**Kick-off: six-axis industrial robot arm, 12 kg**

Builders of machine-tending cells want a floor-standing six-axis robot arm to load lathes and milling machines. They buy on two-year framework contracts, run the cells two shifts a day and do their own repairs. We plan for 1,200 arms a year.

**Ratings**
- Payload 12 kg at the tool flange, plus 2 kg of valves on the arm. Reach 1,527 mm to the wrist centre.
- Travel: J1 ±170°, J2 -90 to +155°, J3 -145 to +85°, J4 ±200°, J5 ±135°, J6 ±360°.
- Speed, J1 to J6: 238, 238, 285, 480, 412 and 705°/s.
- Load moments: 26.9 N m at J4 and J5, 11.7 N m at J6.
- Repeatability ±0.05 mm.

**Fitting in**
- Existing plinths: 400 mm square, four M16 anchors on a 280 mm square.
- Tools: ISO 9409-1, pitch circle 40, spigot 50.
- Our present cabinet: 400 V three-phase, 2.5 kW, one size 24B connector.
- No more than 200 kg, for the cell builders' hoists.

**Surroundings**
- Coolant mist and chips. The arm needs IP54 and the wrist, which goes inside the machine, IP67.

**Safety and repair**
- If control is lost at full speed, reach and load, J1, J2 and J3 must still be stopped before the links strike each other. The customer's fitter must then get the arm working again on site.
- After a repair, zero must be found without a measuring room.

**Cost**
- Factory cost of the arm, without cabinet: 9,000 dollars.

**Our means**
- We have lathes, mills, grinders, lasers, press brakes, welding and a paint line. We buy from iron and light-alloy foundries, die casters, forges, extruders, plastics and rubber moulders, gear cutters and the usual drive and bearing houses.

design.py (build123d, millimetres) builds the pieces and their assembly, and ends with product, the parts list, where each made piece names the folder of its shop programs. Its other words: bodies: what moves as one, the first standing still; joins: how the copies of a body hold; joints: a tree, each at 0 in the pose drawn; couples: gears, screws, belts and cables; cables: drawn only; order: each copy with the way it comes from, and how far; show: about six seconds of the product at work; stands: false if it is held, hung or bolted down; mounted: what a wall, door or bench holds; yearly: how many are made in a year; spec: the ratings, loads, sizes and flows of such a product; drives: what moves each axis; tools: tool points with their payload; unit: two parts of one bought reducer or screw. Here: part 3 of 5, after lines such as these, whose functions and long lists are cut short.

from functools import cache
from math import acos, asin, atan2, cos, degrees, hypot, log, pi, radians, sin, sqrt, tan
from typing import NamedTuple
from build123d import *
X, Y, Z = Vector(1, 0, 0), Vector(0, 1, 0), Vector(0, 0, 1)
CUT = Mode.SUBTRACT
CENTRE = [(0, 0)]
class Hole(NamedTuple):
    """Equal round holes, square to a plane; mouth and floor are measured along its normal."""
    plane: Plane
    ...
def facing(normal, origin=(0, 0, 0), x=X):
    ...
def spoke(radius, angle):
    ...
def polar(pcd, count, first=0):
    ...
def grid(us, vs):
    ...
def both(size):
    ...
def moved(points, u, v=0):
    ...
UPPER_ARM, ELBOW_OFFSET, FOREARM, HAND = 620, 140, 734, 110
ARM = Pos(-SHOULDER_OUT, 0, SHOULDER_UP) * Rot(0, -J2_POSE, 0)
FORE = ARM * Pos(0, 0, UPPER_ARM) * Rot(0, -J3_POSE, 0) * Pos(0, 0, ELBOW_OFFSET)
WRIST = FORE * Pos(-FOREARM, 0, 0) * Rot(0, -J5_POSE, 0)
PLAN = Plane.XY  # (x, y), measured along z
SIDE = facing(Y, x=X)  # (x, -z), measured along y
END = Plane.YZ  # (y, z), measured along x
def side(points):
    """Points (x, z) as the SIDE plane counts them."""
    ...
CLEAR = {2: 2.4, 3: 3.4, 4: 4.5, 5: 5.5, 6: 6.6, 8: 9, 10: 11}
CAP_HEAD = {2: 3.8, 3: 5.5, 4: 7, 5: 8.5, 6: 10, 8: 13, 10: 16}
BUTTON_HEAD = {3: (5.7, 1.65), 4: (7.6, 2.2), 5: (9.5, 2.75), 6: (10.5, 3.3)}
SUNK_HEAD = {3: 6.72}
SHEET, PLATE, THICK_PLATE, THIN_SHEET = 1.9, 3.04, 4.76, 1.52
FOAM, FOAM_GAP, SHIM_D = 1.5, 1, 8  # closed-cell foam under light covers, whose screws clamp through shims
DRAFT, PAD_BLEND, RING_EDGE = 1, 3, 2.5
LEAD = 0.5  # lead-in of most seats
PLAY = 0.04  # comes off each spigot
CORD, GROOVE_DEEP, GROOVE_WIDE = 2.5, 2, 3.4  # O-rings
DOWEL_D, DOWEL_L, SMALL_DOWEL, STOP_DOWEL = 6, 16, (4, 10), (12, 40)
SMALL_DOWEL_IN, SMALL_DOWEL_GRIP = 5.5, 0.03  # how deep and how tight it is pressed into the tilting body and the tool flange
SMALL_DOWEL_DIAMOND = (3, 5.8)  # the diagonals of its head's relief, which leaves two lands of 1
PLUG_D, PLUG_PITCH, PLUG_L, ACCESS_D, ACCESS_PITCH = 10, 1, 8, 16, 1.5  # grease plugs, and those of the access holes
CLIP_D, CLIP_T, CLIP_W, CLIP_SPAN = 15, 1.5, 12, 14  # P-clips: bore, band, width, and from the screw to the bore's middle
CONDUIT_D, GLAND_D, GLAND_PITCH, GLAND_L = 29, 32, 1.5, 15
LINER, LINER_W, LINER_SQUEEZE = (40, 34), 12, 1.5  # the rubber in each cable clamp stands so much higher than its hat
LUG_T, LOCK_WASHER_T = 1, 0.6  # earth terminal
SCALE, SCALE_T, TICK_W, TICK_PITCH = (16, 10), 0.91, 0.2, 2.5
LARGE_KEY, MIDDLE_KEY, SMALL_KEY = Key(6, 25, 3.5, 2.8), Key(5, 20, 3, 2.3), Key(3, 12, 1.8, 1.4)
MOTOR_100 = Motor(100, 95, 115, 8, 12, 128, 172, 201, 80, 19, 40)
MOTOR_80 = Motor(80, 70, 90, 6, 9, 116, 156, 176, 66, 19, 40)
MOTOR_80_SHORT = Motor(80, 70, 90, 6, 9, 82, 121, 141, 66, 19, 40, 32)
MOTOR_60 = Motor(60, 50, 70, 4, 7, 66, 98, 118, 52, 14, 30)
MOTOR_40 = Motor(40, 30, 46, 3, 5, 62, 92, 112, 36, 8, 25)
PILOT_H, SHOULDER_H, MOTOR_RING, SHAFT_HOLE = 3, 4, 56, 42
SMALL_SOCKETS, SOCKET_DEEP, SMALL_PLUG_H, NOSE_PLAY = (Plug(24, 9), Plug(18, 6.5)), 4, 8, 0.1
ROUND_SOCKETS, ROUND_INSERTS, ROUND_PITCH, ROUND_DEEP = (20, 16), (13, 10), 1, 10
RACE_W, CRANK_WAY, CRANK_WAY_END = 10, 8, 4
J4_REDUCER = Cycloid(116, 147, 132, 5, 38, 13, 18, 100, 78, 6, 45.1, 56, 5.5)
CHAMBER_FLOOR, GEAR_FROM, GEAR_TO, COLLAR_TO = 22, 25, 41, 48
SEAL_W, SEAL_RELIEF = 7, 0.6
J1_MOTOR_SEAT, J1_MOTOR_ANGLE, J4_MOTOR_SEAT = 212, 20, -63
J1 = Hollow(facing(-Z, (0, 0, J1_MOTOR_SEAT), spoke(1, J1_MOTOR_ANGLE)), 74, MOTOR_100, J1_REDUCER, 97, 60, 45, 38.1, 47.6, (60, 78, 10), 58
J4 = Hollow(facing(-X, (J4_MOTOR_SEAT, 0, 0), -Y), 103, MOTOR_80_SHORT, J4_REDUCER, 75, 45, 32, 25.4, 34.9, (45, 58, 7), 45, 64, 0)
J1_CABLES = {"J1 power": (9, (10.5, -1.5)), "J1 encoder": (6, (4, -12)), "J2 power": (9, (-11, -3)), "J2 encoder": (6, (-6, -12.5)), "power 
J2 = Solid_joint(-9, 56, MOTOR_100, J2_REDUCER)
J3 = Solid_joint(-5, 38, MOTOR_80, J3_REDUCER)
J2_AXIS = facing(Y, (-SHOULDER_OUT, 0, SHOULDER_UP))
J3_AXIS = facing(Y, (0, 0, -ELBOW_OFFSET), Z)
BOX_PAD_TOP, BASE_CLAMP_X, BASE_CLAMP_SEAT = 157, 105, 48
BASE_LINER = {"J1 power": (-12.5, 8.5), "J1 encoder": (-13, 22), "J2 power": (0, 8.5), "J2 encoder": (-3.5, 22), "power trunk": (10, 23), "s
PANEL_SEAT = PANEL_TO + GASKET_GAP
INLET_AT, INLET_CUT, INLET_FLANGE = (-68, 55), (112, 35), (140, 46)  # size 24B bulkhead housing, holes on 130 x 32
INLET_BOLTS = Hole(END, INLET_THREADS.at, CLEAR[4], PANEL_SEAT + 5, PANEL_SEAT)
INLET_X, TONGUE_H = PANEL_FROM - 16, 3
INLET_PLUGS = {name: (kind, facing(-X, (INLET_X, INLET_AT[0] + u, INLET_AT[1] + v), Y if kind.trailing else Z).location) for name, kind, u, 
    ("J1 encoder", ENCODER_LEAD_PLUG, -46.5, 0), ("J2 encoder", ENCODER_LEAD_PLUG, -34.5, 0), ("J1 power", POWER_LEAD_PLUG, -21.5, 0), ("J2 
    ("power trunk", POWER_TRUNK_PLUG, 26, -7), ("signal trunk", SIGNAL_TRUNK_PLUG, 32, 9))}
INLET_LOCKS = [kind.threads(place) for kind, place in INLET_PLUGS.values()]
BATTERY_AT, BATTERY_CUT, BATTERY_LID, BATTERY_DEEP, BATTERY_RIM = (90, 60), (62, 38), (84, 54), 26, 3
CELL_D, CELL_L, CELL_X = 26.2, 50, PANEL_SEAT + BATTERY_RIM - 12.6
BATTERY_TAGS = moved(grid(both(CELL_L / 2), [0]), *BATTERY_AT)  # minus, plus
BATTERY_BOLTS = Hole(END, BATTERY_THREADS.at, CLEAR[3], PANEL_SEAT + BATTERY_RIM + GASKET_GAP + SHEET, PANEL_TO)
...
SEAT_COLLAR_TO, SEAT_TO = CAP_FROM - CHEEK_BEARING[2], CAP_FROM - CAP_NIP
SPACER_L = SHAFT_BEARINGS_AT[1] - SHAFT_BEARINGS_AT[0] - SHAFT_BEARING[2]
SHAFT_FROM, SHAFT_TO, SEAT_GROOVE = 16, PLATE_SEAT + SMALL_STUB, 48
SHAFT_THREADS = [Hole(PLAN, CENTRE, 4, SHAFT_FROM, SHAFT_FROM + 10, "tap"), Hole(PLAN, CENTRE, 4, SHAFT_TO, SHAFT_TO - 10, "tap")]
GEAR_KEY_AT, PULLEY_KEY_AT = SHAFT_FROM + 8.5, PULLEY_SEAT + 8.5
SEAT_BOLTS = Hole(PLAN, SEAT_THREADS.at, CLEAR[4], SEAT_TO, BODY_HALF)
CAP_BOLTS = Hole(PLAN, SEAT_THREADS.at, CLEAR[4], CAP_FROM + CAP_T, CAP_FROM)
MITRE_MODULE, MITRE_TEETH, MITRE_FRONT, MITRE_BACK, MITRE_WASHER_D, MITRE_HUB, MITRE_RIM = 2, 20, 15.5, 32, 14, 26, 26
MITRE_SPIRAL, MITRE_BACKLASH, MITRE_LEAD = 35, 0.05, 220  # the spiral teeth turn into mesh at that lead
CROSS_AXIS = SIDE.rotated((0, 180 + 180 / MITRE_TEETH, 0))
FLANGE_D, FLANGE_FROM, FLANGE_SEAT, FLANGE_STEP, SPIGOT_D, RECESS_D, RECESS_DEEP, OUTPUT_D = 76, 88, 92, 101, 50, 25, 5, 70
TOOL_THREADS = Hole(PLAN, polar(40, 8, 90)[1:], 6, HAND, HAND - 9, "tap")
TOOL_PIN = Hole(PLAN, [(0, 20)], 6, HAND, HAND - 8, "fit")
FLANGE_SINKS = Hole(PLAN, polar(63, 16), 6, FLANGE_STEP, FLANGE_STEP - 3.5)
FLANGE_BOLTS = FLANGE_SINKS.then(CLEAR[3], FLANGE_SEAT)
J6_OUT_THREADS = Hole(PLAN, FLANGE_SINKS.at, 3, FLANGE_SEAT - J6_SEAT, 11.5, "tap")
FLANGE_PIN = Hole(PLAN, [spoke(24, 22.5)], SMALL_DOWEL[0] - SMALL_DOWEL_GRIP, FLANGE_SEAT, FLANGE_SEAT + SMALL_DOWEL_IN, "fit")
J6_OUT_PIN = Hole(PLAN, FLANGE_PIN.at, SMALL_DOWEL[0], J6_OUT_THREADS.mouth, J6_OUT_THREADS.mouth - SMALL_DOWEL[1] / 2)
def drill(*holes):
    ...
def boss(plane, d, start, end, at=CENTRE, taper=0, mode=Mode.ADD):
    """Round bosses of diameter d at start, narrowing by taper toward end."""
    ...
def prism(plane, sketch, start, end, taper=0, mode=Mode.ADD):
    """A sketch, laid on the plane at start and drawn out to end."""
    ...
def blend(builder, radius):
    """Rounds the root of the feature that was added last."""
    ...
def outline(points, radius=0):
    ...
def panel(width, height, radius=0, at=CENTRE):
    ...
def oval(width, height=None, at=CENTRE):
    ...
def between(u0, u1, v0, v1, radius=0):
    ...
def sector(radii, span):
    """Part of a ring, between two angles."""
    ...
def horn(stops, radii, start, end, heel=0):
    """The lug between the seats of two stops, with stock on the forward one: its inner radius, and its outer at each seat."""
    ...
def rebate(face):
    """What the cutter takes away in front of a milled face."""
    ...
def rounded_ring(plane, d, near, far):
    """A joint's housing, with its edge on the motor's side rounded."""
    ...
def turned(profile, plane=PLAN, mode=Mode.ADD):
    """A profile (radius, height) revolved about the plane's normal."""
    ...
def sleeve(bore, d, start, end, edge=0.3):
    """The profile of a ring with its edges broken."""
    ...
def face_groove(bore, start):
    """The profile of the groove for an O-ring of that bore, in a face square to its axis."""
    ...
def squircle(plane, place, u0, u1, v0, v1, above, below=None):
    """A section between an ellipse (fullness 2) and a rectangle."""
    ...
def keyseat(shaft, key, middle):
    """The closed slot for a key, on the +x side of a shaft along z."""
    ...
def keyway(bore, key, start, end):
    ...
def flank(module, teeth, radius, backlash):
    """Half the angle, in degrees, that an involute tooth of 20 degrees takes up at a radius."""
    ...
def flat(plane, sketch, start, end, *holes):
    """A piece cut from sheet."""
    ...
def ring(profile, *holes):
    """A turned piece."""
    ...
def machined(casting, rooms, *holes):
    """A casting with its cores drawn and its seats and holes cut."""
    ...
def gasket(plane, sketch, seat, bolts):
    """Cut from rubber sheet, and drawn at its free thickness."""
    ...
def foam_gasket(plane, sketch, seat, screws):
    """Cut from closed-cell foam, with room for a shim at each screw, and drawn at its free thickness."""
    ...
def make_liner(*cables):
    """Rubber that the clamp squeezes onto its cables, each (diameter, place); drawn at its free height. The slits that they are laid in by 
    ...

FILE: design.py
def make_base_liner():
    return make_liner(*((J1_CABLES[name][0], place) for name, place in BASE_LINER.items()))


def make_table_liner():
    return make_liner(*((J1_CABLES[name][0], place) for name, place in TABLE_LINER.items()))


def make_conduit_liner():
    """Bonded into its clamp, so that the swinging conduit cannot walk it out."""
    return make_liner((CONDUIT_D, (0, LINER[1] / 2)))


def scale_ticks():
    """Each from the scale's reading edge; the middle one is the zero."""
    edge = -SCALE[1] / 2
    return [((k * TICK_PITCH, edge), (k * TICK_PITCH, edge + (4 if k else 8))) for k in range(-2, 3)]


def make_zero_scale():
    with BuildPart() as plate:
        prism(PLAN, panel(*SCALE, 1), 0, SCALE_T)
        for (x, start), (_, end) in scale_ticks():
            prism(PLAN, between(x - TICK_W / 2, x + TICK_W / 2, start, end), SCALE_T, SCALE_T - 0.3, mode=CUT)
    return plate.part


def make_j3_zero_plate():
    return flat(SIDE, panel(ZERO_W + 2, 24, 1, side([(0, UPPER_ARM - 94)])), J3_ZERO_BOLTS.mouth, BLOCK_FACE, J3_ZERO_BOLTS)


# ================================================================ Elbow
def side_flange():
    return panel(*SIDE_FLANGE[:2], 14, side([GLAND_AT]))


@cache
def elbow_outside():
    with BuildPart() as elbow:
        loft([squircle(END, *row) for row in BARREL])
        loft([squircle(PLAN, *row) for row in ELBOW_NECK])
        blend(elbow, NECK_BLEND)
        prism(END, outline(MOTOR_BAY), BAY_FRONT, 100, mode=CUT)
        prism(SIDE, side_flange(), 55, SIDE_FACE)
        prism(J3_AXIS, oval(2 * SWING_R) + outline(TOE_ROOM), J3.seat - 1, 100, mode=CUT)
        split(bisect_by=ELBOW_REAR, keep=Keep.BOTTOM)
        rounded_ring(J3_AXIS, ELBOW_RING, ELBOW_NEAR, J3.seat)
        horn(J3_STOPS, J3_HORN_R, J3_HORN_FOOT, J3_HORN_TO, J3_HORN_HEEL)
        boss(J3_AXIS, ELBOW_RECESS, ELBOW_FLOOR, -100, mode=CUT)
        prism(J3_AXIS, panel(ELBOW_PAD, ELBOW_PAD, 8), ELBOW_FLOOR, J3.face)
        boss(J3_AXIS, 18, ELBOW_FLOOR, J3_GREASE.mouth, J3_GREASE.at)
        prism(J3_AXIS, between(-J3_MARK_R, 6 - ELBOW_RING / 2, *both(12), 3), *J3_MARK_Y)  # zero mark of J3
        boss(J4.stack, J4_REDUCER.pilot + 4, J4_MOTOR_SEAT - BAY_FRONT + 2, CHAMBER_FLOOR - 6)
        prism(J4.stack, panel(BLOCK_SIZE, BLOCK_SIZE, 7, [(J4.distance, 0)]) + between(-BOX_WALL_Y, J4.distance, *both(BLOCK_SIZE / 2)), J4_MOTOR_SEAT - BAY_FRONT + 2, 0)
        bulge = J4_MOTOR_SEAT - BULGE_END
        turned([(0, 20), (BULGE_D / 2, 20), (BULGE_D / 2, bulge - 16), (BULGE_D / 2 - 4, bulge - 7), (BULGE_D / 2 - 13, bulge), (0, bulge)], J4.stack.shift_origin(J4.stack.from_local_coords((J4.distance, 0))))
        prism(SIDE, panel(16, 32, 5, side([(-107, -43)])), -55, ELBOW_PAD_THREADS.mouth)
        prism(PLAN, between(-74, 14, -12, 52, 8), 76, TOP_PAD_THREADS.mouth)
        prism(END, between(-TAB_R, -70, *both(TAB_W / 2 + 2), 2), J4_FACE, J4_FACE + TAB_L)  # zero mark of J4
    return elbow.part


@cache
def elbow_rooms():
    """The gear chamber of J4, and the cable box behind it with a pocket in the neck."""
    with BuildPart() as chamber:
        loft([squircle(END, *row) for row in GEAR_ROOM])
        split(bisect_by=SIDE.offset(GEAR_ROOM_Y))
        boss(J3_AXIS, 2 * SWING_R + 16, J3.seat - 9, 100, mode=CUT)
        boss(J4_GREASE[1].plane, 22, J4_GREASE[1].mouth, 0, mode=CUT)
        boss(J4.stack, J4_REDUCER.pilot - 8, J4.seat, CHAMBER_FLOOR)
    with BuildPart() as box:
        prism(END, outline(CABLE_BOX, 5), BOX_WALL_X, 90)
        boss(J4.stack, 72, 14, 3, mode=CUT)
        boss(ELBOW_REAR, 13, 10, -16, REAR_THREADS.at, mode=CUT)
        boss(J3_AXIS, ELBOW_RING + 14, -30, 40, mode=CUT)
        prism(SIDE, outline(side(NECK_POCKET)) - oval(ELBOW_RING - 2, at=[(0, ELBOW_OFFSET)]), -2, J3.seat - 10)
        prism(J3_AXIS, sector((70, SWING_R), (J3_STOPS[1].angle + 8, J3_STOPS[0].angle - 12)), J3_HORN_FOOT, J3.seat, mode=CUT)  # a thick wall under the horn
        boss(ELBOW_CLIP_THREAD.plane, 17, 0, BAY_WALL - ELBOW_CLIP_SEAT, mode=CUT)
        for (y, z), way in zip(JUNCTION_THREADS.at, both(1)):
            prism(END, panel(JUNCTION_LUG, 2 * JUNCTION_LUG, JUNCTION_LUG / 2, [(y, z + way * JUNCTION_LUG / 2)]), JUNCTION_FRONT - JUNCTION_LUG, JUNCTION_FRONT, mode=CUT)
    return chamber.part, box.part


def make_elbow_housing():
    return machined(elbow_outside(), [*elbow_rooms(), rebate(J3_STOP_SEAT)], *J4.motor_side(), *J4.reducer_side(), *J3.motor_side(J3_AXIS), *J3.reducer_side(J3_AXIS), SIDE_OPENING,
                    SIDE_THREADS, REAR_THREADS, BAY_GROMMET, ELBOW_PAD_THREADS, TOP_PAD_THREADS, *(stop.threads for stop in J3_STOPS), J3_GREASE, *J4_GREASE,
                    JUNCTION_THREADS, ELBOW_CLIP_THREAD)


def make_elbow_rear_cover():
    return flat(ELBOW_REAR, outline(REAR_OUTLINE, 4), REAR_BOLTS.floor, REAR_BOLTS.mouth, REAR_BOLTS)


def make_rear_gasket():
    return foam_gasket(ELBOW_REAR, outline(REAR_OUTLINE, 4) - (outline(CABLE_BOX, 5) - oval(13, at=REAR_THREADS.at)), 0, REAR_THREADS)


def make_side_gasket():
    return gasket(SIDE, side_flange() - oval(SNOUT[0] - 6, at=SIDE_OPENING.at), SIDE_FACE, SIDE_BOLTS)


@cache
def side_cover_outside():
    with BuildPart() as cover:
        prism(SIDE, side_flange(), SIDE_SEAT, SIDE_BOLTS.mouth, 2)
        start, (root, tip) = SIDE_BOLTS.mouth, SNOUT
        turned([(0, start), (root / 2 + 2, start), (root / 2, start + 3), (tip / 2, SNOUT_END - 3), (tip / 2 - 3, SNOUT_END), (0, SNOUT_END)], facing(Y, (GLAND_AT[0], 0, GLAND_AT[1])))
    return cover.part


@cache
def side_cover_rooms():
    root, tip = (d / 2 - 4.5 for d in SNOUT)
    with BuildPart() as room:
        turned([(0, SIDE_SEAT), (root + 0.5, SIDE_SEAT), (tip + 1, SNOUT_GLAND.floor), (0, SNOUT_GLAND.floor)], facing(Y, (GLAND_AT[0], 0, GLAND_AT[1])))
    return (room.part,)


def make_elbow_side_cover():
    return machined(side_cover_outside(), side_cover_rooms(), SIDE_BOLTS, SNOUT_GLAND)


# ================================================================ Forearm
def ring_blend():
    """The blend between rim and tab: where it leaves the rim, its centre, and where it meets the tab."""
    r, v = J4_RING_D / 2 + TAB_BLEND, TAB_W / 2 + TAB_BLEND
    u = -sqrt(r ** 2 - v ** 2)
    return (u * (r - TAB_BLEND) / r, v * (r - TAB_BLEND) / r), (u, v), (u, TAB_W / 2)


def j4_ring_outline():
    with BuildSketch(mode=Mode.PRIVATE) as plan:
        Circle(J4_RING_D / 2)
        add(between(-TAB_R, -60, *both(TAB_W / 2), 2))  # zero mark of J4
        fillet([v for v in plan.vertices() if v.X < 0 and abs(hypot(v.X, v.Y) - J4_RING_D / 2) < 0.01 and abs(v.Y) > 1], TAB_BLEND)
    return plan.sketch


def make_j4_ring():
    with BuildPart() as adapter:
        prism(END, j4_ring_outline(), J4_RING_FROM, J4_RING_TO)
        spigot = (J4_RING_BOSS - RING_PLAY) / 2
        turned([(0, J4_RING_TO), (spigot, J4_RING_TO), (spigot, J4_RING_FACE + 0.3), (spigot - 0.3, J4_RING_FACE), (0, J4_RING_FACE)], END)
        drill(RING_PILOT, RING_TUBE_SEAT, RING_SINKS, RING_BOLTS, RING_DOWEL, RING_THREADS, RING_PIN, J4_INLET, *J4_INLET_WAYS)
    return adapter.part


def blended(profile, radius):
    """A profile closed along the axis, with its knees rounded."""
    with BuildSketch(mode=Mode.PRIVATE) as half:
        add(outline([(0, profile[0][1]), *profile, (0, profile[-1][1])]))
        for knee in profile[1:-1]:
            fillet(half.vertices().sort_by_distance(knee)[0], radius)
    return half.sketch


def pad(x):
    return panel(*PAD_SIZE, 8, [(x, 0)])


@cache
def tube_outside():
    with BuildPart() as tube:
        turned(blended(TUBE_OUTSIDE, 28), END)
        for x in POST_X:
            prism(PLAN, pad(x), 30, POST_TOP, 2)
            blend(tube, PAD_BLEND)
        for way in both(1):
            prism(PLAN, between(TUBE_REAR - 20, TUBE_REAR, 2 - TAB_R, -70, 2), 0, way * TAB_W / 2, 2)  # tab in line with the ring's
    return tube.part


@cache
def tube_rooms():
    with BuildPart() as room:
        turned(blended(TUBE_INSIDE, 24), END)
    return (room.part,)


def make_forearm_tube():
    return machined(tube_outside(), tube_rooms(), TUBE_PILOT, TUBE_WAY, TUBE_BOLTS, TUBE_PIN, COLLAR_PILOT, COLLAR_THREADS, COLLAR_DOWEL, POST_THREADS)


# ================================================================ Wrist fork
def octagon(x, wide, high, side_h, top_w):
    corners = [(wide, side_h), (top_w, high), (-top_w, high), (-wide, side_h)]
    return (END.offset(x) * outline(corners + [(-y, -z) for y, z in corners])).face()


def cheek_outline(inset=0):
    """The outline that cheeks, gaskets and covers share."""
    r, rear = FORK_H - inset, FORK_HEEL - inset
    slope = (FORK_H - FORK_HEEL_H) / (FORK_HEEL - FORK_KNEE)
    knee = FORK_KNEE - inset * (sqrt(1 + slope ** 2) - 1) / slope
    heel = r - (rear - knee) * slope
    with BuildSketch(mode=Mode.PRIVATE) as plan:
        with BuildLine():
            FilletPolyline((-FOREARM, r), (knee, r), (rear, heel), (rear, -heel), (knee, -r), (-FOREARM, -r), radius=8)
            ThreePointArc((-FOREARM, -r), (-FOREARM - r, 0), (-FOREARM, r))
        make_face()
    return plan.sketch


def hand_sweep(grow):
    """What the tilting body needs between the cheeks, from one end of its range to the other."""
    tip = -FOREARM + WEDGE_TIP + grow * sqrt(2)
    with BuildPart() as sweep:
        for back, half in ((55, FORK_GAP), (80, STEP_HALF + grow)):
            prism(SIDE, outline([(-820, -80), (tip + back, -80), (tip, 0), (tip + back, 80), (-820, 80)]), *both(half))
        boss(J5_AXIS, BODY_D + 6 + 2 * grow, *both(FORK_GAP))
        for tilt in both(180 - TILT_RANGE):
            u, v = spoke(1, tilt)
            boss(facing(Vector(u, 0, v), J5_AXIS.origin, Y), 2 * (SCOOP_R + grow), 20, 160)
    return sweep.part


@cache
def fork_block():
    with BuildPart() as fork:
        loft([octagon(-FOREARM, FORK_SIDE, FORK_H, FORK_H - 0.5, FORK_SIDE - 0.5), octagon(FORK_KNEE, FORK_SIDE, FORK_H, FORK_H - 0.5, FORK_SIDE - 0.5),
              octagon(FORK_HEEL, FORK_SIDE, FORK_H, FORK_HEEL_H, 60), octagon(FORK_REAR, 55, FORK_H, 26, 26)], ruled=True)
        boss(J5_AXIS, 2 * FORK_H, *both(FORK_SIDE))
        boss(END, 2 * TUBE_OUTSIDE[-1][0], FORK_REAR - 1, TUBE_FRONT)
        spigot = (COLLAR_PILOT.d - PLAY) / 2
        turned([(0, TUBE_FRONT), (spigot, TUBE_FRONT), (spigot, FORK_WAY.mouth - 0.3), (spigot - 0.3, FORK_WAY.mouth), (0, FORK_WAY.mouth)], END)
        for way in both(1):
            prism(PLAN, pad(FORK_PAD_X), way * (FORK_H - 1), way * FORK_PAD_H, 3)
            blend(fork, PAD_BLEND)
    return fork.part


@cache
def fork_rooms():
    """The gap between the cheeks, and the motor room with its windows."""
    high = FORK_H - FORK_WALL
    with BuildPart() as room:
        loft([octagon(-690, FORK_GAP, high, high - 3, FORK_GAP - 3), octagon(-524, FORK_GAP, high, high - 3, FORK_GAP - 3), octagon(FORK_INSIDE, 52, high, 24, 30)], ruled=True)
        prism(SIDE, between(*WINDOW_X, *both(WINDOW_H), 5), *both(FORK_SIDE))
        add(hand_sweep(5), mode=CUT)
        for way in both(1):
            prism(END, between(way * 30, way * FORK_SIDE, *both(26), 6), -700, ACCESS_THREADS.floor, mode=CUT)  # bosses of the access holes
    return hand_sweep(0), room.part


def plate_pocket(x):
    return panel(EAR_W + 6, 2 * EAR_H + 4, 5, [(x, 0)])


def make_wrist_fork():
    with BuildPart() as fork:
        add(machined(fork_block(), fork_rooms()))
        prism(SIDE, plate_pocket(J5_EAR_X), -FORK_SIDE, -PLATE_SEAT, mode=CUT)
        prism(SIDE, plate_pocket(J6_MOTOR_X), FORK_SIDE, PLATE_SEAT, mode=CUT)
        drill(FORK_WAY, FORK_BOLTS, FORK_DOWEL, *FORK_PAD_THREADS, J5_RECESS, J5_PILOT, J5_THREADS, CHEEK_SEAT, CHEEK_SEAL_SEAT, CHEEK_LIP, J5_PLATE_THREADS, J6_PLATE_THREADS,
              ACCESS_POCKETS, ACCESS_THREADS, NEAR_BOLTS, STUD_SINKS, STUD_BOLTS, DRIVER_WAYS, FAR_THREADS, FORK_GAUGE)
    return fork.part


def cover_lugs(way, grow=0):
    """Lugs that reach in from the rim to each screw; on the far side, the middle pair also covers the driver's ways."""
    width = COVER_BOSS + grow
    lugs = lambda screws, long: panel(long, width + 16, width / 2, [(x, z + (8 if z > 0 else -8)) for x, z in screws])
    if way < 0:
        return lugs(NEAR_SCREWS, width)
    wide = [((x + u) / 2 - 1, z) for (x, z), (u, _) in zip(FAR_SCREWS[2:4], SHORT_SCREWS)]
    return lugs(FAR_SCREWS[:2] + FAR_SCREWS[4:], width) + lugs(wide, width + FAR_SCREWS[2][0] - SHORT_SCREWS[0][0] + 2)


@cache
def cover_outside(way):
    with BuildPart() as cover:
        loft([(SIDE.offset(way * y) * cheek_outline(inset)).face() for inset, y in COVER_OUTSIDE])
        if way > 0:
            top = COVER_OUTSIDE[-1][1]
            prism(SIDE, between(-FOREARM - RIDGE_R, RIDGE_X + RIDGE_R, *both(RIDGE_R), RIDGE_R), top - 1, top + RIDGE_H, 40)
    return cover.part

@cache
def cover_rooms(way):
    with BuildPart() as room:
        loft([(SIDE.offset(way * y) * cheek_outline(inset)).face() for inset, y in COVER_INSIDE])
        top = COVER_INSIDE[-1][1]
        if way > 0:
            prism(SIDE, between(-FOREARM - RIDGE_R + 2, RIDGE_X + RIDGE_R - 2, *both(RIDGE_R - 2), RIDGE_R), top - 1, top + RIDGE_H, 40)
        prism(SIDE, cover_lugs(way, 1.5), way * (top + 1), way * (COVER_FROM - 1), 2, mode=CUT)
    return (room.part,)


def make_near_cover():
    return machined(cover_outside(-1), cover_rooms(-1), NEAR_THREADS)


def make_far_cover():
    return machined(cover_outside(1), cover_rooms(1), FAR_SINKS, FAR_BOLTS)


def make_cover_gasket(way, screws):
    return foam_gasket(PLAN, cheek_outline(0.5) - (cheek_outline(COVER_RIM) - cover_lugs(way, 1)), 0, screws)


def make_near_gasket():
    return make_cover_gasket(-1, NEAR_THREADS)


def make_far_gasket():
    return make_cover_gasket(1, FAR_THREADS)


# ================================================================ Wrist drives
def motor_plate_threads(motor):
    return Hole(PLAN, motor.corners, motor.screw, 0, THICK_PLATE, "tap")


def make_motor_plate(motor, ears):
    """Slots along the belt set its tension."""
    with BuildSketch() as plan:
        add(panel(motor.frame, motor.frame, 2))
        add(panel(EAR_W, 2 * EAR_H, 2, [(ears, 0)]))
        Circle(motor.pilot / 2 + 0.15, mode=CUT)
        add(panel(CLEAR[4] + SLOT_TRAVEL, CLEAR[4], CLEAR[4], moved(grid(both(EAR_PITCH / 2), both(EAR_Z)), ears)), mode=CUT)
    return flat(PLAN, plan.sketch, 0, THICK_PLATE, motor_plate_threads(motor))


def make_j5_motor_plate():
    return make_motor_plate(MOTOR_60, J5_EAR_X - J5_MOTOR_X)


def make_j6_motor_plate():
    return make_motor_plate(MOTOR_40, 0)


def make_motor_spacer(motor, thickness):
    return flat(PLAN, panel(motor.frame, motor.frame, 2) - oval(motor.pilot + 0.3), 0, thickness, spacer_bolts(motor, thickness))


def spacer_bolts(motor, thickness):
    return Hole(PLAN, motor.corners, CLEAR[motor.screw], thickness, 0)


def make_j5_motor_spacer():
    return make_motor_spacer(MOTOR_60, J5_SPACER_T)


def make_j6_motor_spacer():
    return make_motor_spacer(MOTOR_40, J6_SPACER_T)


def pulley_radius(teeth):
    return round(teeth * BELT_PITCH / (2 * pi) - BELT_LINE, 2)


def pulley_profile(kind):
    r, bore, hub = pulley_radius(kind.teeth), kind.bore / 2, kind.hub / 2
    rim = r + PULLEY_RIM / 2
    return [(bore, -kind.back), (hub, -kind.back), (hub, PULLEY_FLANGE), (rim, PULLEY_FLANGE), (rim, PULLEY_TEETH), (r, PULLEY_TEETH), (r, PULLEY_END), (bore, PULLEY_END)]


def make_pulley(kind):
    with BuildPart() as pulley:
        turned(pulley_profile(kind))
        with BuildSketch(PLAN.offset(PULLEY_TEETH)):
            with PolarLocations(pulley_radius(kind.teeth) - GROOVE_DEPTH + 3, kind.teeth):
                SlotOverall(6, PULLEY_GROOVE)
        extrude(amount=PULLEY_END - PULLEY_TEETH, mode=CUT)
        keyway(kind.bore, kind.key, -kind.back, PULLEY_END)
    return pulley.part


def make_small_pulley():
    return make_pulley(CROSS_PULLEY)


def make_large_pulley():
    return make_pulley(REDUCER_PULLEY)


def make_j5_motor_pulley():
    return make_pulley(J5_PULLEY)


def make_j6_motor_pulley():
    return make_pulley(J6_PULLEY)


def make_pulley_flange(teeth, screw=4):
    return flat(PLAN, Circle(pulley_radius(teeth) + PULLEY_RIM / 2) - Circle(CLEAR[screw] / 2), 0, THIN_SHEET)


def make_j6_pulley_flange():
    return make_pulley_flange(SMALL_PULLEY, MOTOR_40.end_thread.d)


def make_small_pulley_flange():
    return make_pulley_flange(SMALL_PULLEY)


def make_large_pulley_flange():
    return make_pulley_flange(LARGE_PULLEY)


@cache
def body_outside():
    with BuildPart() as body:
        boss(SIDE, BODY_D, *both(BODY_HALF))
        boss(J6_AXIS, NOSE_D, 0, NOSE_END)
        fillet([e for e in body.edges() if e.geom_type == GeomType.BSPLINE], NOSE_BLEND)
    return body.part


@cache
def body_rooms():
    with BuildPart() as room:
        boss(SIDE, BODY_ROOM, *BODY_WALL)
        fillet(room.edges().filter_by(GeomType.CIRCLE), 4)
        boss(J6_AXIS, 54, 0, NOSE_END)
    return (room.part,)


def make_tilting_body():
    return machined(body_outside(), body_rooms(), BODY_RELIEF, BODY_PILOT, BODY_BOLTS, BODY_PIN, BODY_PIN_DRILLED, BODY_PIN_VENT, SEAT_PILOT, SEAT_THREADS, NOSE_PILOT, NOSE_THREADS, *BODY_GAUGES, *BODY_GREASE)


SEAT_PROFILE = [(11, SEAT_FROM), (22, SEAT_FROM), ((SEAT_PILOT.d - PLAY) / 2, SEAT_FROM + 1), ((SEAT_PILOT.d - PLAY) / 2, BODY_HALF), (SEAT_COLLAR / 2 - 1, BODY_HALF),
                (SEAT_COLLAR / 2, BODY_HALF + 2), (SEAT_COLLAR / 2, SEAT_COLLAR_TO), (CHEEK_BEARING[0] / 2, SEAT_COLLAR_TO), (CHEEK_BEARING[0] / 2, SEAT_TO - LEAD), (CHEEK_BEARING[0] / 2 - LEAD, SEAT_TO),
                (SHAFT_BEARING[1] / 2 + LEAD, SEAT_TO), (SHAFT_BEARING[1] / 2, SEAT_TO - LEAD), (SHAFT_BEARING[1] / 2, SHAFT_BEARINGS_AT[0]), (11, SHAFT_BEARINGS_AT[0])]
INNER_SPACER_PROFILE = sleeve(SMALL_SHAFT + 0.2, 14, 0, SPACER_L, 0.2)
GEAR_SPACER_PROFILE = sleeve(SMALL_SHAFT + 0.2, 14, 0, SHAFT_BEARINGS_AT[0] - MITRE_BACK, 0.2)
OUTER_SPACER_PROFILE = sleeve(22, SHAFT_BEARING[1] - 0.2, 0, SPACER_L, 0.2)
SHIM_PROFILE = sleeve(NOSE_PILOT.d + 0.1, NOSE_D, 0, SHIM_T, 0.8)
SHAFT_PROFILE = [(0, SHAFT_FROM), (SMALL_SHAFT / 2 - LEAD, SHAFT_FROM), (SMALL_SHAFT / 2, SHAFT_FROM + LEAD), (SMALL_SHAFT / 2, SHAFT_TO - LEAD), (SMALL_SHAFT / 2 - LEAD, SHAFT_TO), (0, SHAFT_TO)]
FLANGE_PROFILE = [(0, FLANGE_SEAT), (OUTPUT_D / 2, FLANGE_SEAT), (OUTPUT_D / 2, FLANGE_FROM + LEAD), (OUTPUT_D / 2 + LEAD, FLANGE_FROM), (FLANGE_D / 2, FLANGE_FROM),
                  (FLANGE_D / 2, FLANGE_STEP - 1), (FLANGE_D / 2 - 1, FLANGE_STEP), (SPIGOT_D / 2, FLANGE_STEP), (SPIGOT_D / 2, HAND - LEAD), (SPIGOT_D / 2 - LEAD, HAND),
                  (RECESS_D / 2 + LEAD, HAND), (RECESS_D / 2, HAND - LEAD), (RECESS_D / 2, HAND - RECESS_DEEP), (0, HAND - RECESS_DEEP)]


def make_bearing_seat():
    root = SEAT_PILOT.d / 2 - GROOVE_DEEP
    return ring(outline(SEAT_PROFILE) - between(root, SEAT_PILOT.d / 2, SEAT_GROOVE, SEAT_GROOVE + GROOVE_WIDE), SEAT_BOLTS)


def make_bearing_cap():
    return flat(PLAN, oval(SEAT_COLLAR - 1) - oval(22), CAP_FROM, CAP_FROM + CAP_T, CAP_BOLTS)


def make_inner_spacer():
    return ring(INNER_SPACER_PROFILE)


def make_gear_spacer():
    """The fitter faces it to set the mitre gears' mesh; it is drawn at its nominal length."""
    return ring(GEAR_SPACER_PROFILE)


def make_outer_spacer():
    return ring(OUTER_SPACER_PROFILE)


def make_shim_ring():
    return ring(SHIM_PROFILE, SHIM_BOLTS)


def make_cross_shaft():
    with BuildPart() as shaft:
        turned(SHAFT_PROFILE)
        drill(*SHAFT_THREADS)
        for middle in (GEAR_KEY_AT, PULLEY_KEY_AT):
            keyseat(SMALL_SHAFT, SMALL_KEY, middle)
    return shaft.part


def make_gear_washer():
    return flat(PLAN, Circle(MITRE_WASHER_D / 2) - Circle(CLEAR[4] / 2), 0, THIN_SHEET)


def make_tool_flange():
    return ring(FLANGE_PROFILE, TOOL_THREADS, TOOL_PIN, FLANGE_SINKS, FLANGE_BOLTS, FLANGE_PIN)


# ================================================================ Bought units: their outsides and main parts, without teeth, balls, windings or seals
def motor_section(motor):
    """The square frame, fluted at its corners so that a driver reaches the screws."""
    flute = motor.pcd / 2 / sqrt(2) - CAP_HEAD[motor.screw] / 2 - 0.8
    with BuildSketch(mode=Mode.PRIVATE) as frame:
        Rectangle(motor.frame, motor.frame)
        with Locations(*grid(both(flute + motor.frame / 2), both(flute + motor.frame / 2))):
            RectangleRounded(motor.frame, motor.frame, CAP_HEAD[motor.screw] / 2, mode=CUT)
        fillet([v for v in frame.vertices() if max(abs(v.X), abs(v.Y)) > motor.frame / 2 - 0.01], motor.frame / 40)
    return frame.sketch


def socket(motor, which):
    """A keyed socket for power (0) or encoder (1): round and threaded on the large frame, with two lock threads on the others."""
    plane = Plane(motor.sockets[which])
    drill(socket_thread(motor, which))
    if motor.frame == 100:
        prism(plane, round_insert(which), -ROUND_DEEP, -ROUND_DEEP - 2, mode=CUT)
    else:
        prism(plane, plug_nose(which), 0, -SOCKET_DEEP, mode=CUT)


def socket_thread(motor, which):
    plane = Plane(motor.sockets[which])
    if motor.frame == 100:
        return Hole(plane, CENTRE, ROUND_SOCKETS[which], 0, -ROUND_DEEP, "tap", fine=ROUND_PITCH)
    return SMALL_SOCKETS[which].threads(motor.sockets[which])


def round_insert(which, play=0):
    d = ROUND_INSERTS[which]
    return oval(d - play) + panel(3 - play, 3 - play, 0, [(0, d / 2)])


def plug_nose(which, play=0):
    """Oblong with one corner cut for power; round with a flat for the encoder, and taller than the oblong."""
    if which:
        return oval(7.4 - play) - between(*both(4), 3 - play / 2, 4)
    u, v = 4 - play / 2, 3 - play / 2
    return outline([(-u, -v), (u, -v), (u, v - 1.5), (u - 1.5, v), (-u, v)])


def make_motor(motor):
    """Front shield, frame and wound stator."""
    with BuildPart() as case:
        prism(PLAN, panel(motor.frame, motor.frame, 0.08 * motor.frame), -motor.flange, 0)
        prism(PLAN, motor_section(motor), -motor.stator, -motor.flange)
        turned([(0, 0), ((motor.pilot - PLAY) / 2, 0), ((motor.pilot - PLAY) / 2, PILOT_H - LEAD), (motor.pilot / 2 - LEAD, PILOT_H), (0, PILOT_H)])
        if motor.pilot > MOTOR_RING:
            turned(sleeve(MOTOR_RING - 0.5, MOTOR_RING + 2 * GROOVE_WIDE - 0.5, PILOT_H - GROOVE_DEEP + 0.1, PILOT_H + 1, 0.1), mode=CUT)
        boss(PLAN, motor.frame / 2 + 1, -motor.flange - 6, -motor.stator + 8, mode=CUT)
        drill(motor.bolts, Hole(PLAN, CENTRE, motor.shaft + 6.05, PILOT_H, -motor.stator))
        if motor.outlet:
            socket(motor, 0)
    return case.part


def make_rotor(motor):
    r, journal, drum = motor.shaft / 2, motor.shaft / 2 + 3, motor.frame / 4
    disc, code = -(motor.stator + 10), -(motor.brake + 4)
    with BuildPart() as rotor:
        turned([(0, motor.out), (r - LEAD, motor.out), (r, motor.out - LEAD), (r, SHOULDER_H), (journal, SHOULDER_H), (journal, -motor.flange - 7), (drum, -motor.flange - 7),
                (drum, 9 - motor.stator), (journal, 9 - motor.stator), (journal, disc), (drum, disc), (drum, disc - 4), (3, disc - 4), (3, code), (drum / 2, code), (drum / 2, code - 2), (0, code - 2)])
        keyseat(motor.shaft, motor.key, (SHOULDER_H + motor.out) / 2)
        drill(motor.end_thread)
    return rotor.part


def make_brake(motor):
    with BuildPart() as brake:
        prism(PLAN, motor_section(motor), -motor.brake, -motor.stator)
        boss(PLAN, motor.frame / 2 + 1, -motor.stator - 9.7, -motor.stator - 14.3, mode=CUT)
        boss(PLAN, motor.shaft + 8, -motor.stator, -motor.brake, mode=CUT)
        if not motor.outlet:
            socket(motor, 0)
    return brake.part


def make_encoder(motor):
    with BuildPart() as cap:
        if motor.frame == 100:
            prism(PLAN, panel(motor.cap_width, motor.cap_width, 16), -motor.cap, -motor.brake)
        else:
            prism(PLAN, panel(motor.cap_width, motor.cap_width), -motor.cap, -motor.brake)
            chamfer(cap.edges().filter_by(Axis.Z), round(motor.cap_width - (motor.pcd - CAP_HEAD[motor.screw] - 1) / sqrt(2)))
        chamfer(cap.faces().sort_by(Axis.Z)[0].edges(), 1.5)
        boss(PLAN, motor.frame / 4 + 4, -motor.brake, -motor.brake - 9, mode=CUT)
        socket(motor, 1)
    return cap.part


def make_round_plug(which, height, d):
    """An angled circular plug; its cable leaves toward -x. Its coupling nut is drawn in one with it."""
    with BuildPart() as plug:
        boss(PLAN, ROUND_SOCKETS[which], 0, 2 - ROUND_DEEP)
        prism(PLAN, round_insert(which, 2 * NOSE_PLAY), 0, -ROUND_DEEP - 1.5)
        boss(PLAN, d + 2, 0, 6)
        boss(PLAN, d, 6, height)
        with Locations((0, 0, height)):
            Sphere(d / 2 - 0.2)
        boss(facing(-X, (0, 0, height), Y), d - 9, 0, 20)
    return plug.part


def make_small_plug(which):
    """The seal round its nose is left out."""
    kind = SMALL_SOCKETS[which]
    with BuildPart() as plug:
        prism(PLAN, panel(kind.length, 11, 4), 0, SMALL_PLUG_H)
        chamfer(plug.faces().sort_by(Axis.Z)[-1].edges(), 0.3)
        prism(PLAN, plug_nose(which, NOSE_PLAY), 0.5 - SOCKET_DEEP, 0)
        drill(kind.sinks, kind.bolts)
    return plug.part


def make_cycloid_case(r):
    pilot, seat, pins = (r.pilot - PLAY) / 2, r.pilot / 2 - 5, r.out_d / 2 - 4
    first, second = r.races
    nose = [(pilot, r.thick), (pilot, r.top)] if r.top > r.thick else []
    with BuildPart() as case:
        turned([(seat, -r.back), (pilot - 1, -r.back), (pilot, 1 - r.back), (pilot, -8 - GROOVE_WIDE), (r.pilot / 2 - GROOVE_DEEP, -8 - GROOVE_WIDE), (r.pilot / 2 - GROOVE_DEEP, -8),
                (pilot, -8), (pilot, 0), (r.flange / 2 - 1.5, 0), (r.flange / 2, 1.5), (r.flange / 2, r.thick - 1), (r.flange / 2 - 1, r.thick), *nose,
                (seat, r.top), (seat, second), (pins, second), (pins, first + RACE_W), (seat, first + RACE_W)])
        drill(case_bolts(r))
        if r.sunk:
            drill(Hole(PLAN, r.case_at, CAP_HEAD[r.screw] + 1, r.thick, r.thick - r.sunk))
    return case.part


def case_bolts(r):
    return Hole(PLAN, r.case_at, CLEAR[r.screw], r.thick - r.sunk, 0)


def make_main_bearing(r):
    return ring(sleeve(r.out_d - 12, r.pilot - 10, 0, RACE_W, 0.6))


def make_cycloid_carrier(r):
    """Grease passes from end to end by its three cranks, their bearings and the discs, which are drawn as three plain ways."""
    rim, race, bore = (r.out_d - PLAY) / 2, r.out_d / 2 - 6.03, r.bore / 2
    first, second = r.races
    with BuildPart() as carrier:
        turned([(bore, -r.back), (rim, -r.back), (rim, first - 0.05), (race, first - 0.05), (race, second + RACE_W + 0.05), (rim, second + RACE_W + 0.05),
                (rim, r.out - LEAD), (rim - LEAD, r.out), (bore, r.out)])
        turned(face_groove(r.face_ring, r.out - GROOVE_DEEP), mode=CUT)
        drill(r.out_threads, Hole(PLAN, r.dowel_at, DOWEL_D, r.out, r.out - DOWEL_L / 2), Hole(PLAN, polar(r.bore + CRANK_WAY / 2, 3, 60), CRANK_WAY, -r.back, r.out - CRANK_WAY_END))
    return carrier.part


def make_input_gear(joint):
    """Sold with its reducer."""
    end, bore = joint.input_sink.mouth, joint.motor.shaft / 2
    with BuildPart() as gear:
        turned([(bore, SHOULDER_H), (15, SHOULDER_H), (15, 48), (9, 54), (9, end - 12), (14.5, end - 12), (14.5, end), (0, end), (0, joint.motor.out + 2), (bore, joint.motor.out + 2)])
        keyway(2 * bore, LARGE_KEY, SHOULDER_H, joint.motor.out)
        drill(joint.input_sink, joint.input_sink.then(CLEAR[6], joint.motor.out))
    return gear.part


def make_input_sleeve(joint):
    """The hollow input of a reducer, with the collar that the centre gear is screwed to."""
    r, bore, collar = joint.sleeve / 2, joint.tube_collar / 2 + 0.4, joint.gear_pcd / 2 + 6
    start, end = CHAMBER_FLOOR - joint.bearing[2], joint.seat + joint.reducer.out - 8
    return ring([(bore, start), (r - LEAD, start), (r, start + LEAD), (r, GEAR_TO), (collar, GEAR_TO), (collar, COLLAR_TO), (r, COLLAR_TO), (r, end), (bore, end)], joint.gear_threads)


def small_shaft_end(end, way):
    """Keyseat and end thread of a wrist reducer's input."""
    keyseat(SMALL_SHAFT, SMALL_KEY, end + way * 8.5)
    drill(Hole(PLAN, CENTRE, 4, end, end + way * 12, "tap"))


J5_SHAFT_END, J6_SHAFT_END = -SMALL_STUB, SHAFT_FROM - J6_SEAT
J5_GROOVE, J6_GROOVE = 3.5, -17  # where the pilots' O-rings begin


def make_j5_reducer_case():
    return ring([(13, -8), (45, -8), (45, 0), (35.98, 0), (35.98, J5_GROOVE), (34, J5_GROOVE), (34, J5_GROOVE + GROOVE_WIDE), (35.98, J5_GROOVE + GROOVE_WIDE),
                 (35.98, 23.5), (35.5, 24), (33, 24), (33, 14), (25, 14), (25, 0), (8.05, 0), (8.05, -4), (13, -4)], J5_CASE_SINKS, J5_CASE_BOLTS)


def make_j5_output_bearing():
    return ring(sleeve(54, 66, 14, 24))


def make_j5_flexspline():
    return ring([(0, 32), (29.5, 32), (29.98, 31.5), (29.98, 24.05), (26.97, 24.05), (26.97, 14.05), (24.9, 14.05), (24.9, 2), (24.2, 2), (24.2, 19), (0, 19)], J5_OUT_THREADS, J5_OUT_PIN)


def make_j5_wave_generator():
    with BuildPart() as shaft:
        turned([(0, J5_SHAFT_END), (5, J5_SHAFT_END), (5, -SHOULDER_H), (8, -SHOULDER_H), (8, 3), (24.1, 3), (24.1, 11), (8, 11), (8, 14), (0, 14)])
        small_shaft_end(J5_SHAFT_END, 1)
    return shaft.part


def make_j6_reducer_case():
    return ring([(8.05, -37), (19, -37), (29, -27), (31.5, -27), (31.98, -26.5), (31.98, J6_GROOVE), (30, J6_GROOVE), (30, J6_GROOVE + GROOVE_WIDE), (31.98, J6_GROOVE + GROOVE_WIDE),
                 (31.98, 0), (46, 0), (46, 8), (44.8, 11), (36, 11), (36, 2), (25, 2), (25, -24), (8.05, -24)], J6_CASE_SINKS, J6_CASE_BOLTS)


def make_j6_output_bearing():
    return ring(sleeve(58, 72, 2, 11))


def make_j6_flexspline():
    return ring([(0, 17), (34.5, 17), (34.98, 16.5), (34.98, 11.05), (28.97, 11.05), (28.97, 2.05), (24.9, 2.05), (24.9, -21), (24.2, -21), (24.2, 6), (0, 6)], J6_OUT_THREADS, J6_OUT_PIN)


def make_j6_wave_generator():
    shoulder = SHAFT_BEARINGS_AT[0] - J6_SEAT
    with BuildPart() as shaft:
        turned([(0, J6_SHAFT_END), (5, J6_SHAFT_END), (5, shoulder), (8, shoulder), (8, -20), (24.1, -20), (24.1, -12), (8, -12), (8, -9), (0, -9)])
        small_shaft_end(J6_SHAFT_END, 1)
    return shaft.part


def mitre_gap(share, hand):
    """A tooth gap on the back cone, scaled toward the apex by share and turned along the spiral."""
    pitch, virtual = MITRE_MODULE * MITRE_TEETH / 2, MITRE_TEETH * sqrt(2)
    cone = pitch * sqrt(2)
    radii = [cone + MITRE_MODULE * k for k in (-1.25, -0.85, -0.4, 0, 0.5, 1, 1.15)]
    edge = [spoke(r, 180 / virtual - flank(MITRE_MODULE, virtual, r, MITRE_BACKLASH)) for r in radii]
    left, right = ([((u - cone) * share, way * v * share) for u, v in edge] for way in both(1))
    with BuildSketch(mode=Mode.PRIVATE) as gap:
        with BuildLine():
            Spline(*left)
            Line(left[-1], right[-1])
            Spline(*right[::-1])
            Line(right[0], left[0])
        make_face()
    turn = hand * degrees(tan(radians(MITRE_SPIRAL)) * sqrt(2) * log(share))
    return (Rot(0, 0, turn) * (Plane(Vector(pitch, 0, pitch) * share, x_dir=(1, 0, -1), z_dir=(1, 0, 1)) * gap.sketch)).face()


def make_mitre_gear(hand):
    """Ground spiral teeth, since the pair runs at the motor's speed, 12 m/s; hand is 1 for a right hand and -1 for a left."""
    pitch, rise = MITRE_MODULE * MITRE_TEETH / 2, MITRE_MODULE / sqrt(2)
    tip, toe = (pitch + rise, pitch - rise), MITRE_FRONT / (pitch - rise)
    with BuildPart() as gear:
        turned([(SMALL_SHAFT / 2, MITRE_FRONT), (tip[0] * toe, MITRE_FRONT), tip, (tip[0], MITRE_RIM - 4), (MITRE_HUB / 2, MITRE_RIM), (MITRE_HUB / 2, MITRE_BACK),
                (SMALL_SHAFT / 2, MITRE_BACK)])
        gap = loft([mitre_gap(share, hand) for share in (0.65, 0.76, 0.88, 1, 1.15)], mode=Mode.PRIVATE)
        with PolarLocations(0, MITRE_TEETH):
            add(gap, mode=CUT)
        keyway(SMALL_SHAFT, SMALL_KEY, MITRE_FRONT, MITRE_BACK)
    return gear.part


def make_bearing_ring(size, outer):
    bore, d, width = size
    split_at = bore + 0.32 * (d - bore)
    return ring(sleeve(split_at + 0.06, d, 0, width) if outer else sleeve(bore, split_at, 0, width, 0.1))


def make_thin_bearing_ring(size, outer):
    """The inner ring carries the row of balls as a ridge, which runs in the outer ring's groove."""
    bore, d, width = size
    r, ball, middle = (bore + d) / 4 - 1, (d - bore) / 4 - 1, width / 2
    if outer:
        return ring([(r + 0.03, 0), (d / 2 - 0.3, 0), (d / 2, 0.3), (d / 2, width - 0.3), (d / 2 - 0.3, width), (r + 0.03, width),
                     (r + 0.03, middle + ball / 2 + 0.03), (r + ball + 0.03, middle + ball / 2 + 0.03), (r + ball + 0.03, middle - ball / 2 - 0.03), (r + 0.03, middle - ball / 2 - 0.03)])
    return ring([(bore / 2 + 0.3, 0), (r, 0), (r, middle - ball / 2), (r + ball, middle - ball / 2), (r + ball, middle + ball / 2), (r, middle + ball / 2), (r, width),
                 (bore / 2 + 0.3, width), (bore / 2, width - 0.3), (bore / 2, 0.3)])


def make_lip_seal(joint):
    r, big = joint.tube / 2, joint.seal / 2
    return ring([(r, 0), (big, 0), (big, SEAL_W), (big - 1.5, SEAL_W), (big - 1.5, 1.5), (r + 2, 1.5), (r + 2.5, SEAL_W - 1), (r, SEAL_W - 1)])


def make_cheek_seal():
    r, big, width = CHEEK_SEAL[0] / 2, CHEEK_SEAL[1] / 2, CHEEK_SEAL[2]
    return ring([(r, width), (big, width), (big, 0), (big - 1, 0), (big - 1, width - 1), (r + 1, width - 1), (r + 1.5, 1), (r, 1)])


def make_o_ring(bore):
    with BuildPart() as seal:
        Torus((bore + CORD) / 2, CORD / 2)
    return seal.part


def make_belt(first, second, centres):
    """The belt's back, as it lies on two pulleys."""
    def loop(grow):
        a, b = pulley_radius(first) + grow, pulley_radius(second) + grow
        lean = degrees(asin((a - b) / centres))
        up, down = (lambda r, x: moved([spoke(r, 90 - lean)], x)[0]), (lambda r, x: moved([spoke(r, lean - 90)], x)[0])
        with BuildSketch(mode=Mode.PRIVATE) as band:
            with BuildLine():
                ThreePointArc(up(a, 0), (-a, 0), down(a, 0))
                Line(down(a, 0), down(b, centres))
                ThreePointArc(down(b, centres), (centres + b, 0), up(b, centres))
                Line(up(b, centres), up(a, 0))
            make_face()
        return band.sketch
    return flat(PLAN, loop(BELT_T) - loop(0.02), 0, BELT_W)


def make_key(key):
    return flat(END, panel(key.width, key.length, key.width / 2), 0, key.width)


def hex_socket(across_flats, start, end):
    prism(PLAN, outline(polar(across_flats / cos(pi / 6), 6)), start, end, mode=CUT)


@cache
def make_screw(standard, d, length):
    tip = min(0.12 * d, 0.6)
    shank = [(0, -length), (d / 2 - tip, -length), (d / 2, tip - length), (d / 2, 0)]
    with BuildPart() as screw:
        if standard == "ISO4762":
            r = CAP_HEAD[d] / 2
            turned([*shank, (r, 0), (r, 0.9 * d), (0.9 * r, d), (0, d)])
            hex_socket({2: 1.5, 3: 2.5, 4: 3, 5: 4, 6: 5, 8: 6, 10: 8}[d], 0.45 * d, d)
        elif standard == "ISO10642":
            r = SUNK_HEAD[d] / 2
            turned([*shank[:3], (d / 2, d / 2 - r), (r, 0), (0, 0)])
            hex_socket(2, -0.44 * d, 0)
        else:
            r, high = BUTTON_HEAD[d][0] / 2, BUTTON_HEAD[d][1]
            turned([*shank, (r, 0), (r, 0.15 * high), (0.9 * r, 0.4 * high), (0.68 * r, 0.76 * high), (0.4 * r, high), (0, high)])
            hex_socket({3: 2, 4: 2.5, 5: 3, 6: 4}[d], 0.35 * high, high)
    return screw.part


def make_stud():
    return flat(PLAN, oval(NEAR_THREADS.d), 0, -STUD_L)


def make_stud_nut():
    return flat(PLAN, outline(polar(NUT_FLATS / cos(pi / 6), 6)) - oval(NEAR_THREADS.d), 0, NUT_H)


def make_earth_lug():
    with BuildPart() as lug:
        prism(PLAN, oval(10) + between(-2.5, 2.5, 0, 17) - oval(5.3), 0, LUG_T)
        boss(facing(Y, (0, 0, 3)), 5, 9, 17)
    return lug.part


def make_lock_washer():
    """Its teeth are drawn pressed flat."""
    return flat(PLAN, oval(10) - oval(5.3) - oval(1.2, at=polar(9.6, 12)), 0, LOCK_WASHER_T)


def make_dowel(d, length):
    r, edge = d / 2, d / 10
    return ring([(0, 0), (r - edge, 0), (r, edge), (r, length - edge), (r - edge, length), (0, length)])


def make_small_dowel():
    """A diamond pin: the shank is round, and the head bears only on two lands, which stand on y."""
    (d, length), (narrow, wide) = SMALL_DOWEL, SMALL_DOWEL_DIAMOND
    r, head, edge = d / 2, (d - PLAY) / 2, d / 10
    with BuildPart() as pin:
        turned([(0, 0), (r - edge, 0), (r, edge), (r, SMALL_DOWEL_IN), (head, SMALL_DOWEL_IN), (head, length - edge), (head - edge, length), (0, length)])
        prism(PLAN, oval(2 * d) - outline([(narrow / 2, 0), (0, wide / 2), (-narrow / 2, 0), (0, -wide / 2)]), SMALL_DOWEL_IN, length, mode=CUT)
    return pin.part


def make_pipe_plug(d):
    with BuildPart() as plug:
        boss(PLAN, d, 0, -PLUG_L)
        hex_socket(d / 2, -5, 0)
    return plug.part


def make_buffer(kind):
    with BuildPart() as buffer:
        prism(PLAN, panel(kind.length, kind.width, 3), 0, kind.thick)
        fillet(buffer.faces().sort_by(Axis.Z)[-1].edges(), 1)
        drill(kind.sinks, kind.bolts)
    return buffer.part


def make_shim():
    return flat(PLAN, oval(SHIM_D) - oval(4.1), 0, FOAM_GAP)


def clip_bore(d):
    return CLIP_SPAN, d / 2 + CLIP_T

def make_p_clip(d):
    x, z = clip_bore(d)
    with BuildPart() as clip:
        prism(PLAN, between(-6, x, *both(CLIP_W / 2)), 0, CLIP_T)
        boss(SIDE, d + 2 * CLIP_T, *both(CLIP_W / 2), side([(x, z - 0.01)]))
        drill(Hole(SIDE, side([(x, z)]), d, *both(CLIP_W / 2)), Hole(PLAN, CENTRE, CLEAR[5], CLIP_T, 0))
    return clip.part


def make_gland():
    """Its claws in the conduit's ribs, its sealing washer and its cap are drawn in one with it."""
    with BuildPart() as gland:
        boss(PLAN, GLAND_D, 0, -GLAND_L)
        prism(PLAN, outline(polar(48, 6), 3), 0, 9)
        turned([(0, 9), (21, 9), (20, 22), (17, 26), (0, 26)])
        drill(Hole(PLAN, CENTRE, CONDUIT_D + 0.5, 26, 3), Hole(PLAN, CENTRE, 26, 3, -GLAND_L))
    return gland.part


def make_wear_ring():
    """Its two halves, which clip into the conduit's ribs, are drawn as one."""
    return ring(between(CONDUIT_D / 2, CONDUIT_D / 2 + 5, *both(9), 2))


def make_gland_nut():
    return flat(PLAN, outline(polar(43, 6), 2) - oval(GLAND_D), 0, 5)


def make_grommet(d, leads):
    """Split rubber that grips each lead and seals its hole. Its lips are left out."""
    return flat(PLAN, oval(d + GROMMET_GRIP), 0, GROMMET_T, *(Hole(PLAN, [place], lead, GROMMET_T, 0) for lead, place in leads.values()))


def tongue(kind, play=0):
    """Oblong, with one corner cut."""
    u, v = ((size + play) / 2 for size in kind.tongue)
    return outline([(-u, -v), (u, -v), (u, v - 1.5), (u - 1.5, v), (-u, v)])


def make_slim_plug(kind):
    with BuildPart() as plug:
        prism(END, between(*both(kind.width / 2), 0, kind.height, 3 if kind.trailing else 1.5), *both(kind.length / 2))
        prism(PLAN, tongue(kind, NOSE_PLAY), 0, TONGUE_H + 0.5, mode=CUT)
        drill(kind.sinks, kind.bolts)
    return plug.part


def make_inlet():
    """Bulkhead housing with its pin insert, and the adapter and two locking levers, which are drawn in one with it."""
    with BuildPart() as inlet:
        prism(END, panel(*INLET_FLANGE, 5, [INLET_AT]), PANEL_SEAT, INLET_BOLTS.mouth)
        prism(END, panel(119, 43, 5, [INLET_AT]), PANEL_SEAT, PANEL_SEAT + 29)
        prism(END, panel(111, 35, 3, [INLET_AT]), PANEL_SEAT + 14, PANEL_SEAT + 29, mode=CUT)
        prism(END, panel(104, 30, 2, [INLET_AT]), INLET_X, PANEL_SEAT + 26)
        for kind, place in INLET_PLUGS.values():
            prism(Plane(place), tongue(kind), 0, TONGUE_H)
        for way in both(1):
            lever = facing(Y, (PANEL_SEAT, INLET_AT[0] + way * 58.5, INLET_AT[1]))
            prism(lever, between(14, 38, *both(24), 5) - between(10, 32, *both(18), 2) + between(36, 54, *both(16), 2), *both(2.5))
        drill(INLET_BOLTS, *INLET_LOCKS)
    return inlet.part


def make_battery_case():
    """The cell lies across it, between a tab and a leaf spring; their solder tags stand out behind."""
    with BuildPart() as case:
        prism(END, panel(*BATTERY_LID, 4, [BATTERY_AT]), PANEL_SEAT, PANEL_SEAT + BATTERY_RIM)
        prism(END, panel(BATTERY_CUT[0] - 1, BATTERY_CUT[1] - 1, 3, [BATTERY_AT]), PANEL_SEAT - BATTERY_DEEP, PANEL_SEAT)
        prism(END, panel(CELL_L + 6, CELL_D + 0.6, 1, [BATTERY_AT]) + panel(18, 34, 3, [BATTERY_AT]), CELL_X - CELL_D / 2, PANEL_SEAT + BATTERY_RIM, mode=CUT)
        prism(END, panel(3, 8, 0, moved(grid(both(CELL_L / 2 + 1.5), [0]), *BATTERY_AT)), CELL_X - CELL_D / 2, CELL_X + 4)
        prism(END, panel(0.5, 4, 0, BATTERY_TAGS), PANEL_SEAT - BATTERY_DEEP, PANEL_SEAT - BATTERY_DEEP - 4)
        drill(BATTERY_BOLTS, HOLDER_BOLTS)
    return case.part


def make_cell():
    return ring([(0, 0), (CELL_D / 2, 0), (CELL_D / 2, CELL_L - 1.5), (3.7, CELL_L - 1.5), (3.7, CELL_L), (0, CELL_L)])


def make_standoff():
    with BuildPart() as standoff:
        prism(PLAN, outline(polar(6.35, 6)), 0, STANDOFF)
        boss(PLAN, 3, 0, -STANDOFF_STUD)
        drill(Hole(PLAN, CENTRE, 3, STANDOFF, STANDOFF - 6))
    return standoff.part


def make_junction():
    """The block that is moulded onto the ends of the arm's two trunk cables, and parts them into the sockets of J3 to J6."""
    with BuildPart() as block:
        prism(END, panel(*JUNCTION, 3, [JUNCTION_AT]), JUNCTION_FRONT, JUNCTION_REAR)
        prism(END, panel(12, 80, 5, [JUNCTION_AT]), JUNCTION_FRONT, JUNCTION_BOLTS.mouth)
        for row in JUNCTION_SOCKETS.values():
            for which, place in enumerate(row):
                prism(Plane(place), plug_nose(which), 0, -SOCKET_DEEP, mode=CUT)
        drill(JUNCTION_BOLTS, *JUNCTION_LOCKS)
    return block.part


# ================================================================ Where things sit
J1_STACK, J4_STACK = J1.stack.location, FORE * J4.stack.location
J1_CASE, J4_CASE = J1_STACK * Pos(0, 0, J1.seat), J4_STACK * Pos(0, 0, J4.seat)
J2_CASE, J3_CASE = J2_AXIS.offset(J2.seat).location, FORE * J3_AXIS.offset(J3.seat).location
J2_OUTPUT, J3_OUTPUT = ARM * ARM_J2.offset(J2.seat).location, ARM * ARM_J3.offset(J3.seat).location
J5_CASE, J5_OUTPUT = FORE * J5_AXIS.offset(-PLATE_SEAT).location, WRIST * SIDE.offset(-PLATE_SEAT).location
J6_LINE, CROSS = WRIST * J6_AXIS.location, WRIST * CROSS_AXIS.location
J6_CASE, CARTRIDGE = J6_LINE * Pos(0, 0, J6_SEAT), WRIST * SIDE.location
J1_SHAFT, J4_SHAFT = J1_STACK * Pos(J1.distance, 0), J4_STACK * Pos(J4.distance, 0)
J5_PLATE, J6_PLATE = FORE * facing(-Y, (J5_MOTOR_X, -PLATE_SEAT, 0)).location, FORE * facing(Y, (J6_MOTOR_X, PLATE_SEAT, 0)).location
J5_INPUT = J5_CASE * Rot(180, 0, 0)
MOTORS = {"J1": (MOTOR_100, J1_SHAFT), "J2": (MOTOR_100, J2_AXIS.offset(J2.face).location), "J3": (MOTOR_80, FORE * J3_AXIS.offset(J3.face).location),
          "J4": (MOTOR_80_SHORT, J4_SHAFT * Rot(0, 0, -90)), "J5": (MOTOR_60, J5_PLATE * Pos(0, 0, -J5_SPACER_T)),
          "J6": (MOTOR_40, J6_PLATE * Pos(0, 0, -J6_SPACER_T) * Rot(0, 0, -90))}
AT = {name: place for name, (_, place) in MOTORS.items()}
SHAFTS = AT | {"J4": J4_SHAFT}
PULLEYS = [place * Pos(0, 0, SHOULDER_H) for place in (J5_PLATE, J6_PLATE * Rot(0, 0, -90), CROSS * Pos(0, 0, PLATE_SEAT), J5_INPUT)]
BELT_AT = SHOULDER_H + PULLEY_TEETH + 0.5
CLAMPS = [facing(-Z, (BASE_CLAMP_X, 0, BASE_CLAMP_SEAT), Y).location, Pos(*TABLE_CLAMP_AT, TABLE_CLAMP_SEAT),
          *(ARM * facing(Y, (0, ARM_CLAMP_SEAT, z)).location for z in ARM_CLAMP_Z)]
GLANDS = [TRAY_GLAND.places()[0], FORE * SNOUT_GLAND.places()[0]]
GROMMET = FORE * facing(-Y, (GROMMET_AT[0], BOX_WALL_Y, GROMMET_AT[1])).location
WRIST_GROMMET_X = FORK_WAY.mouth - 1 - GROMMET_T
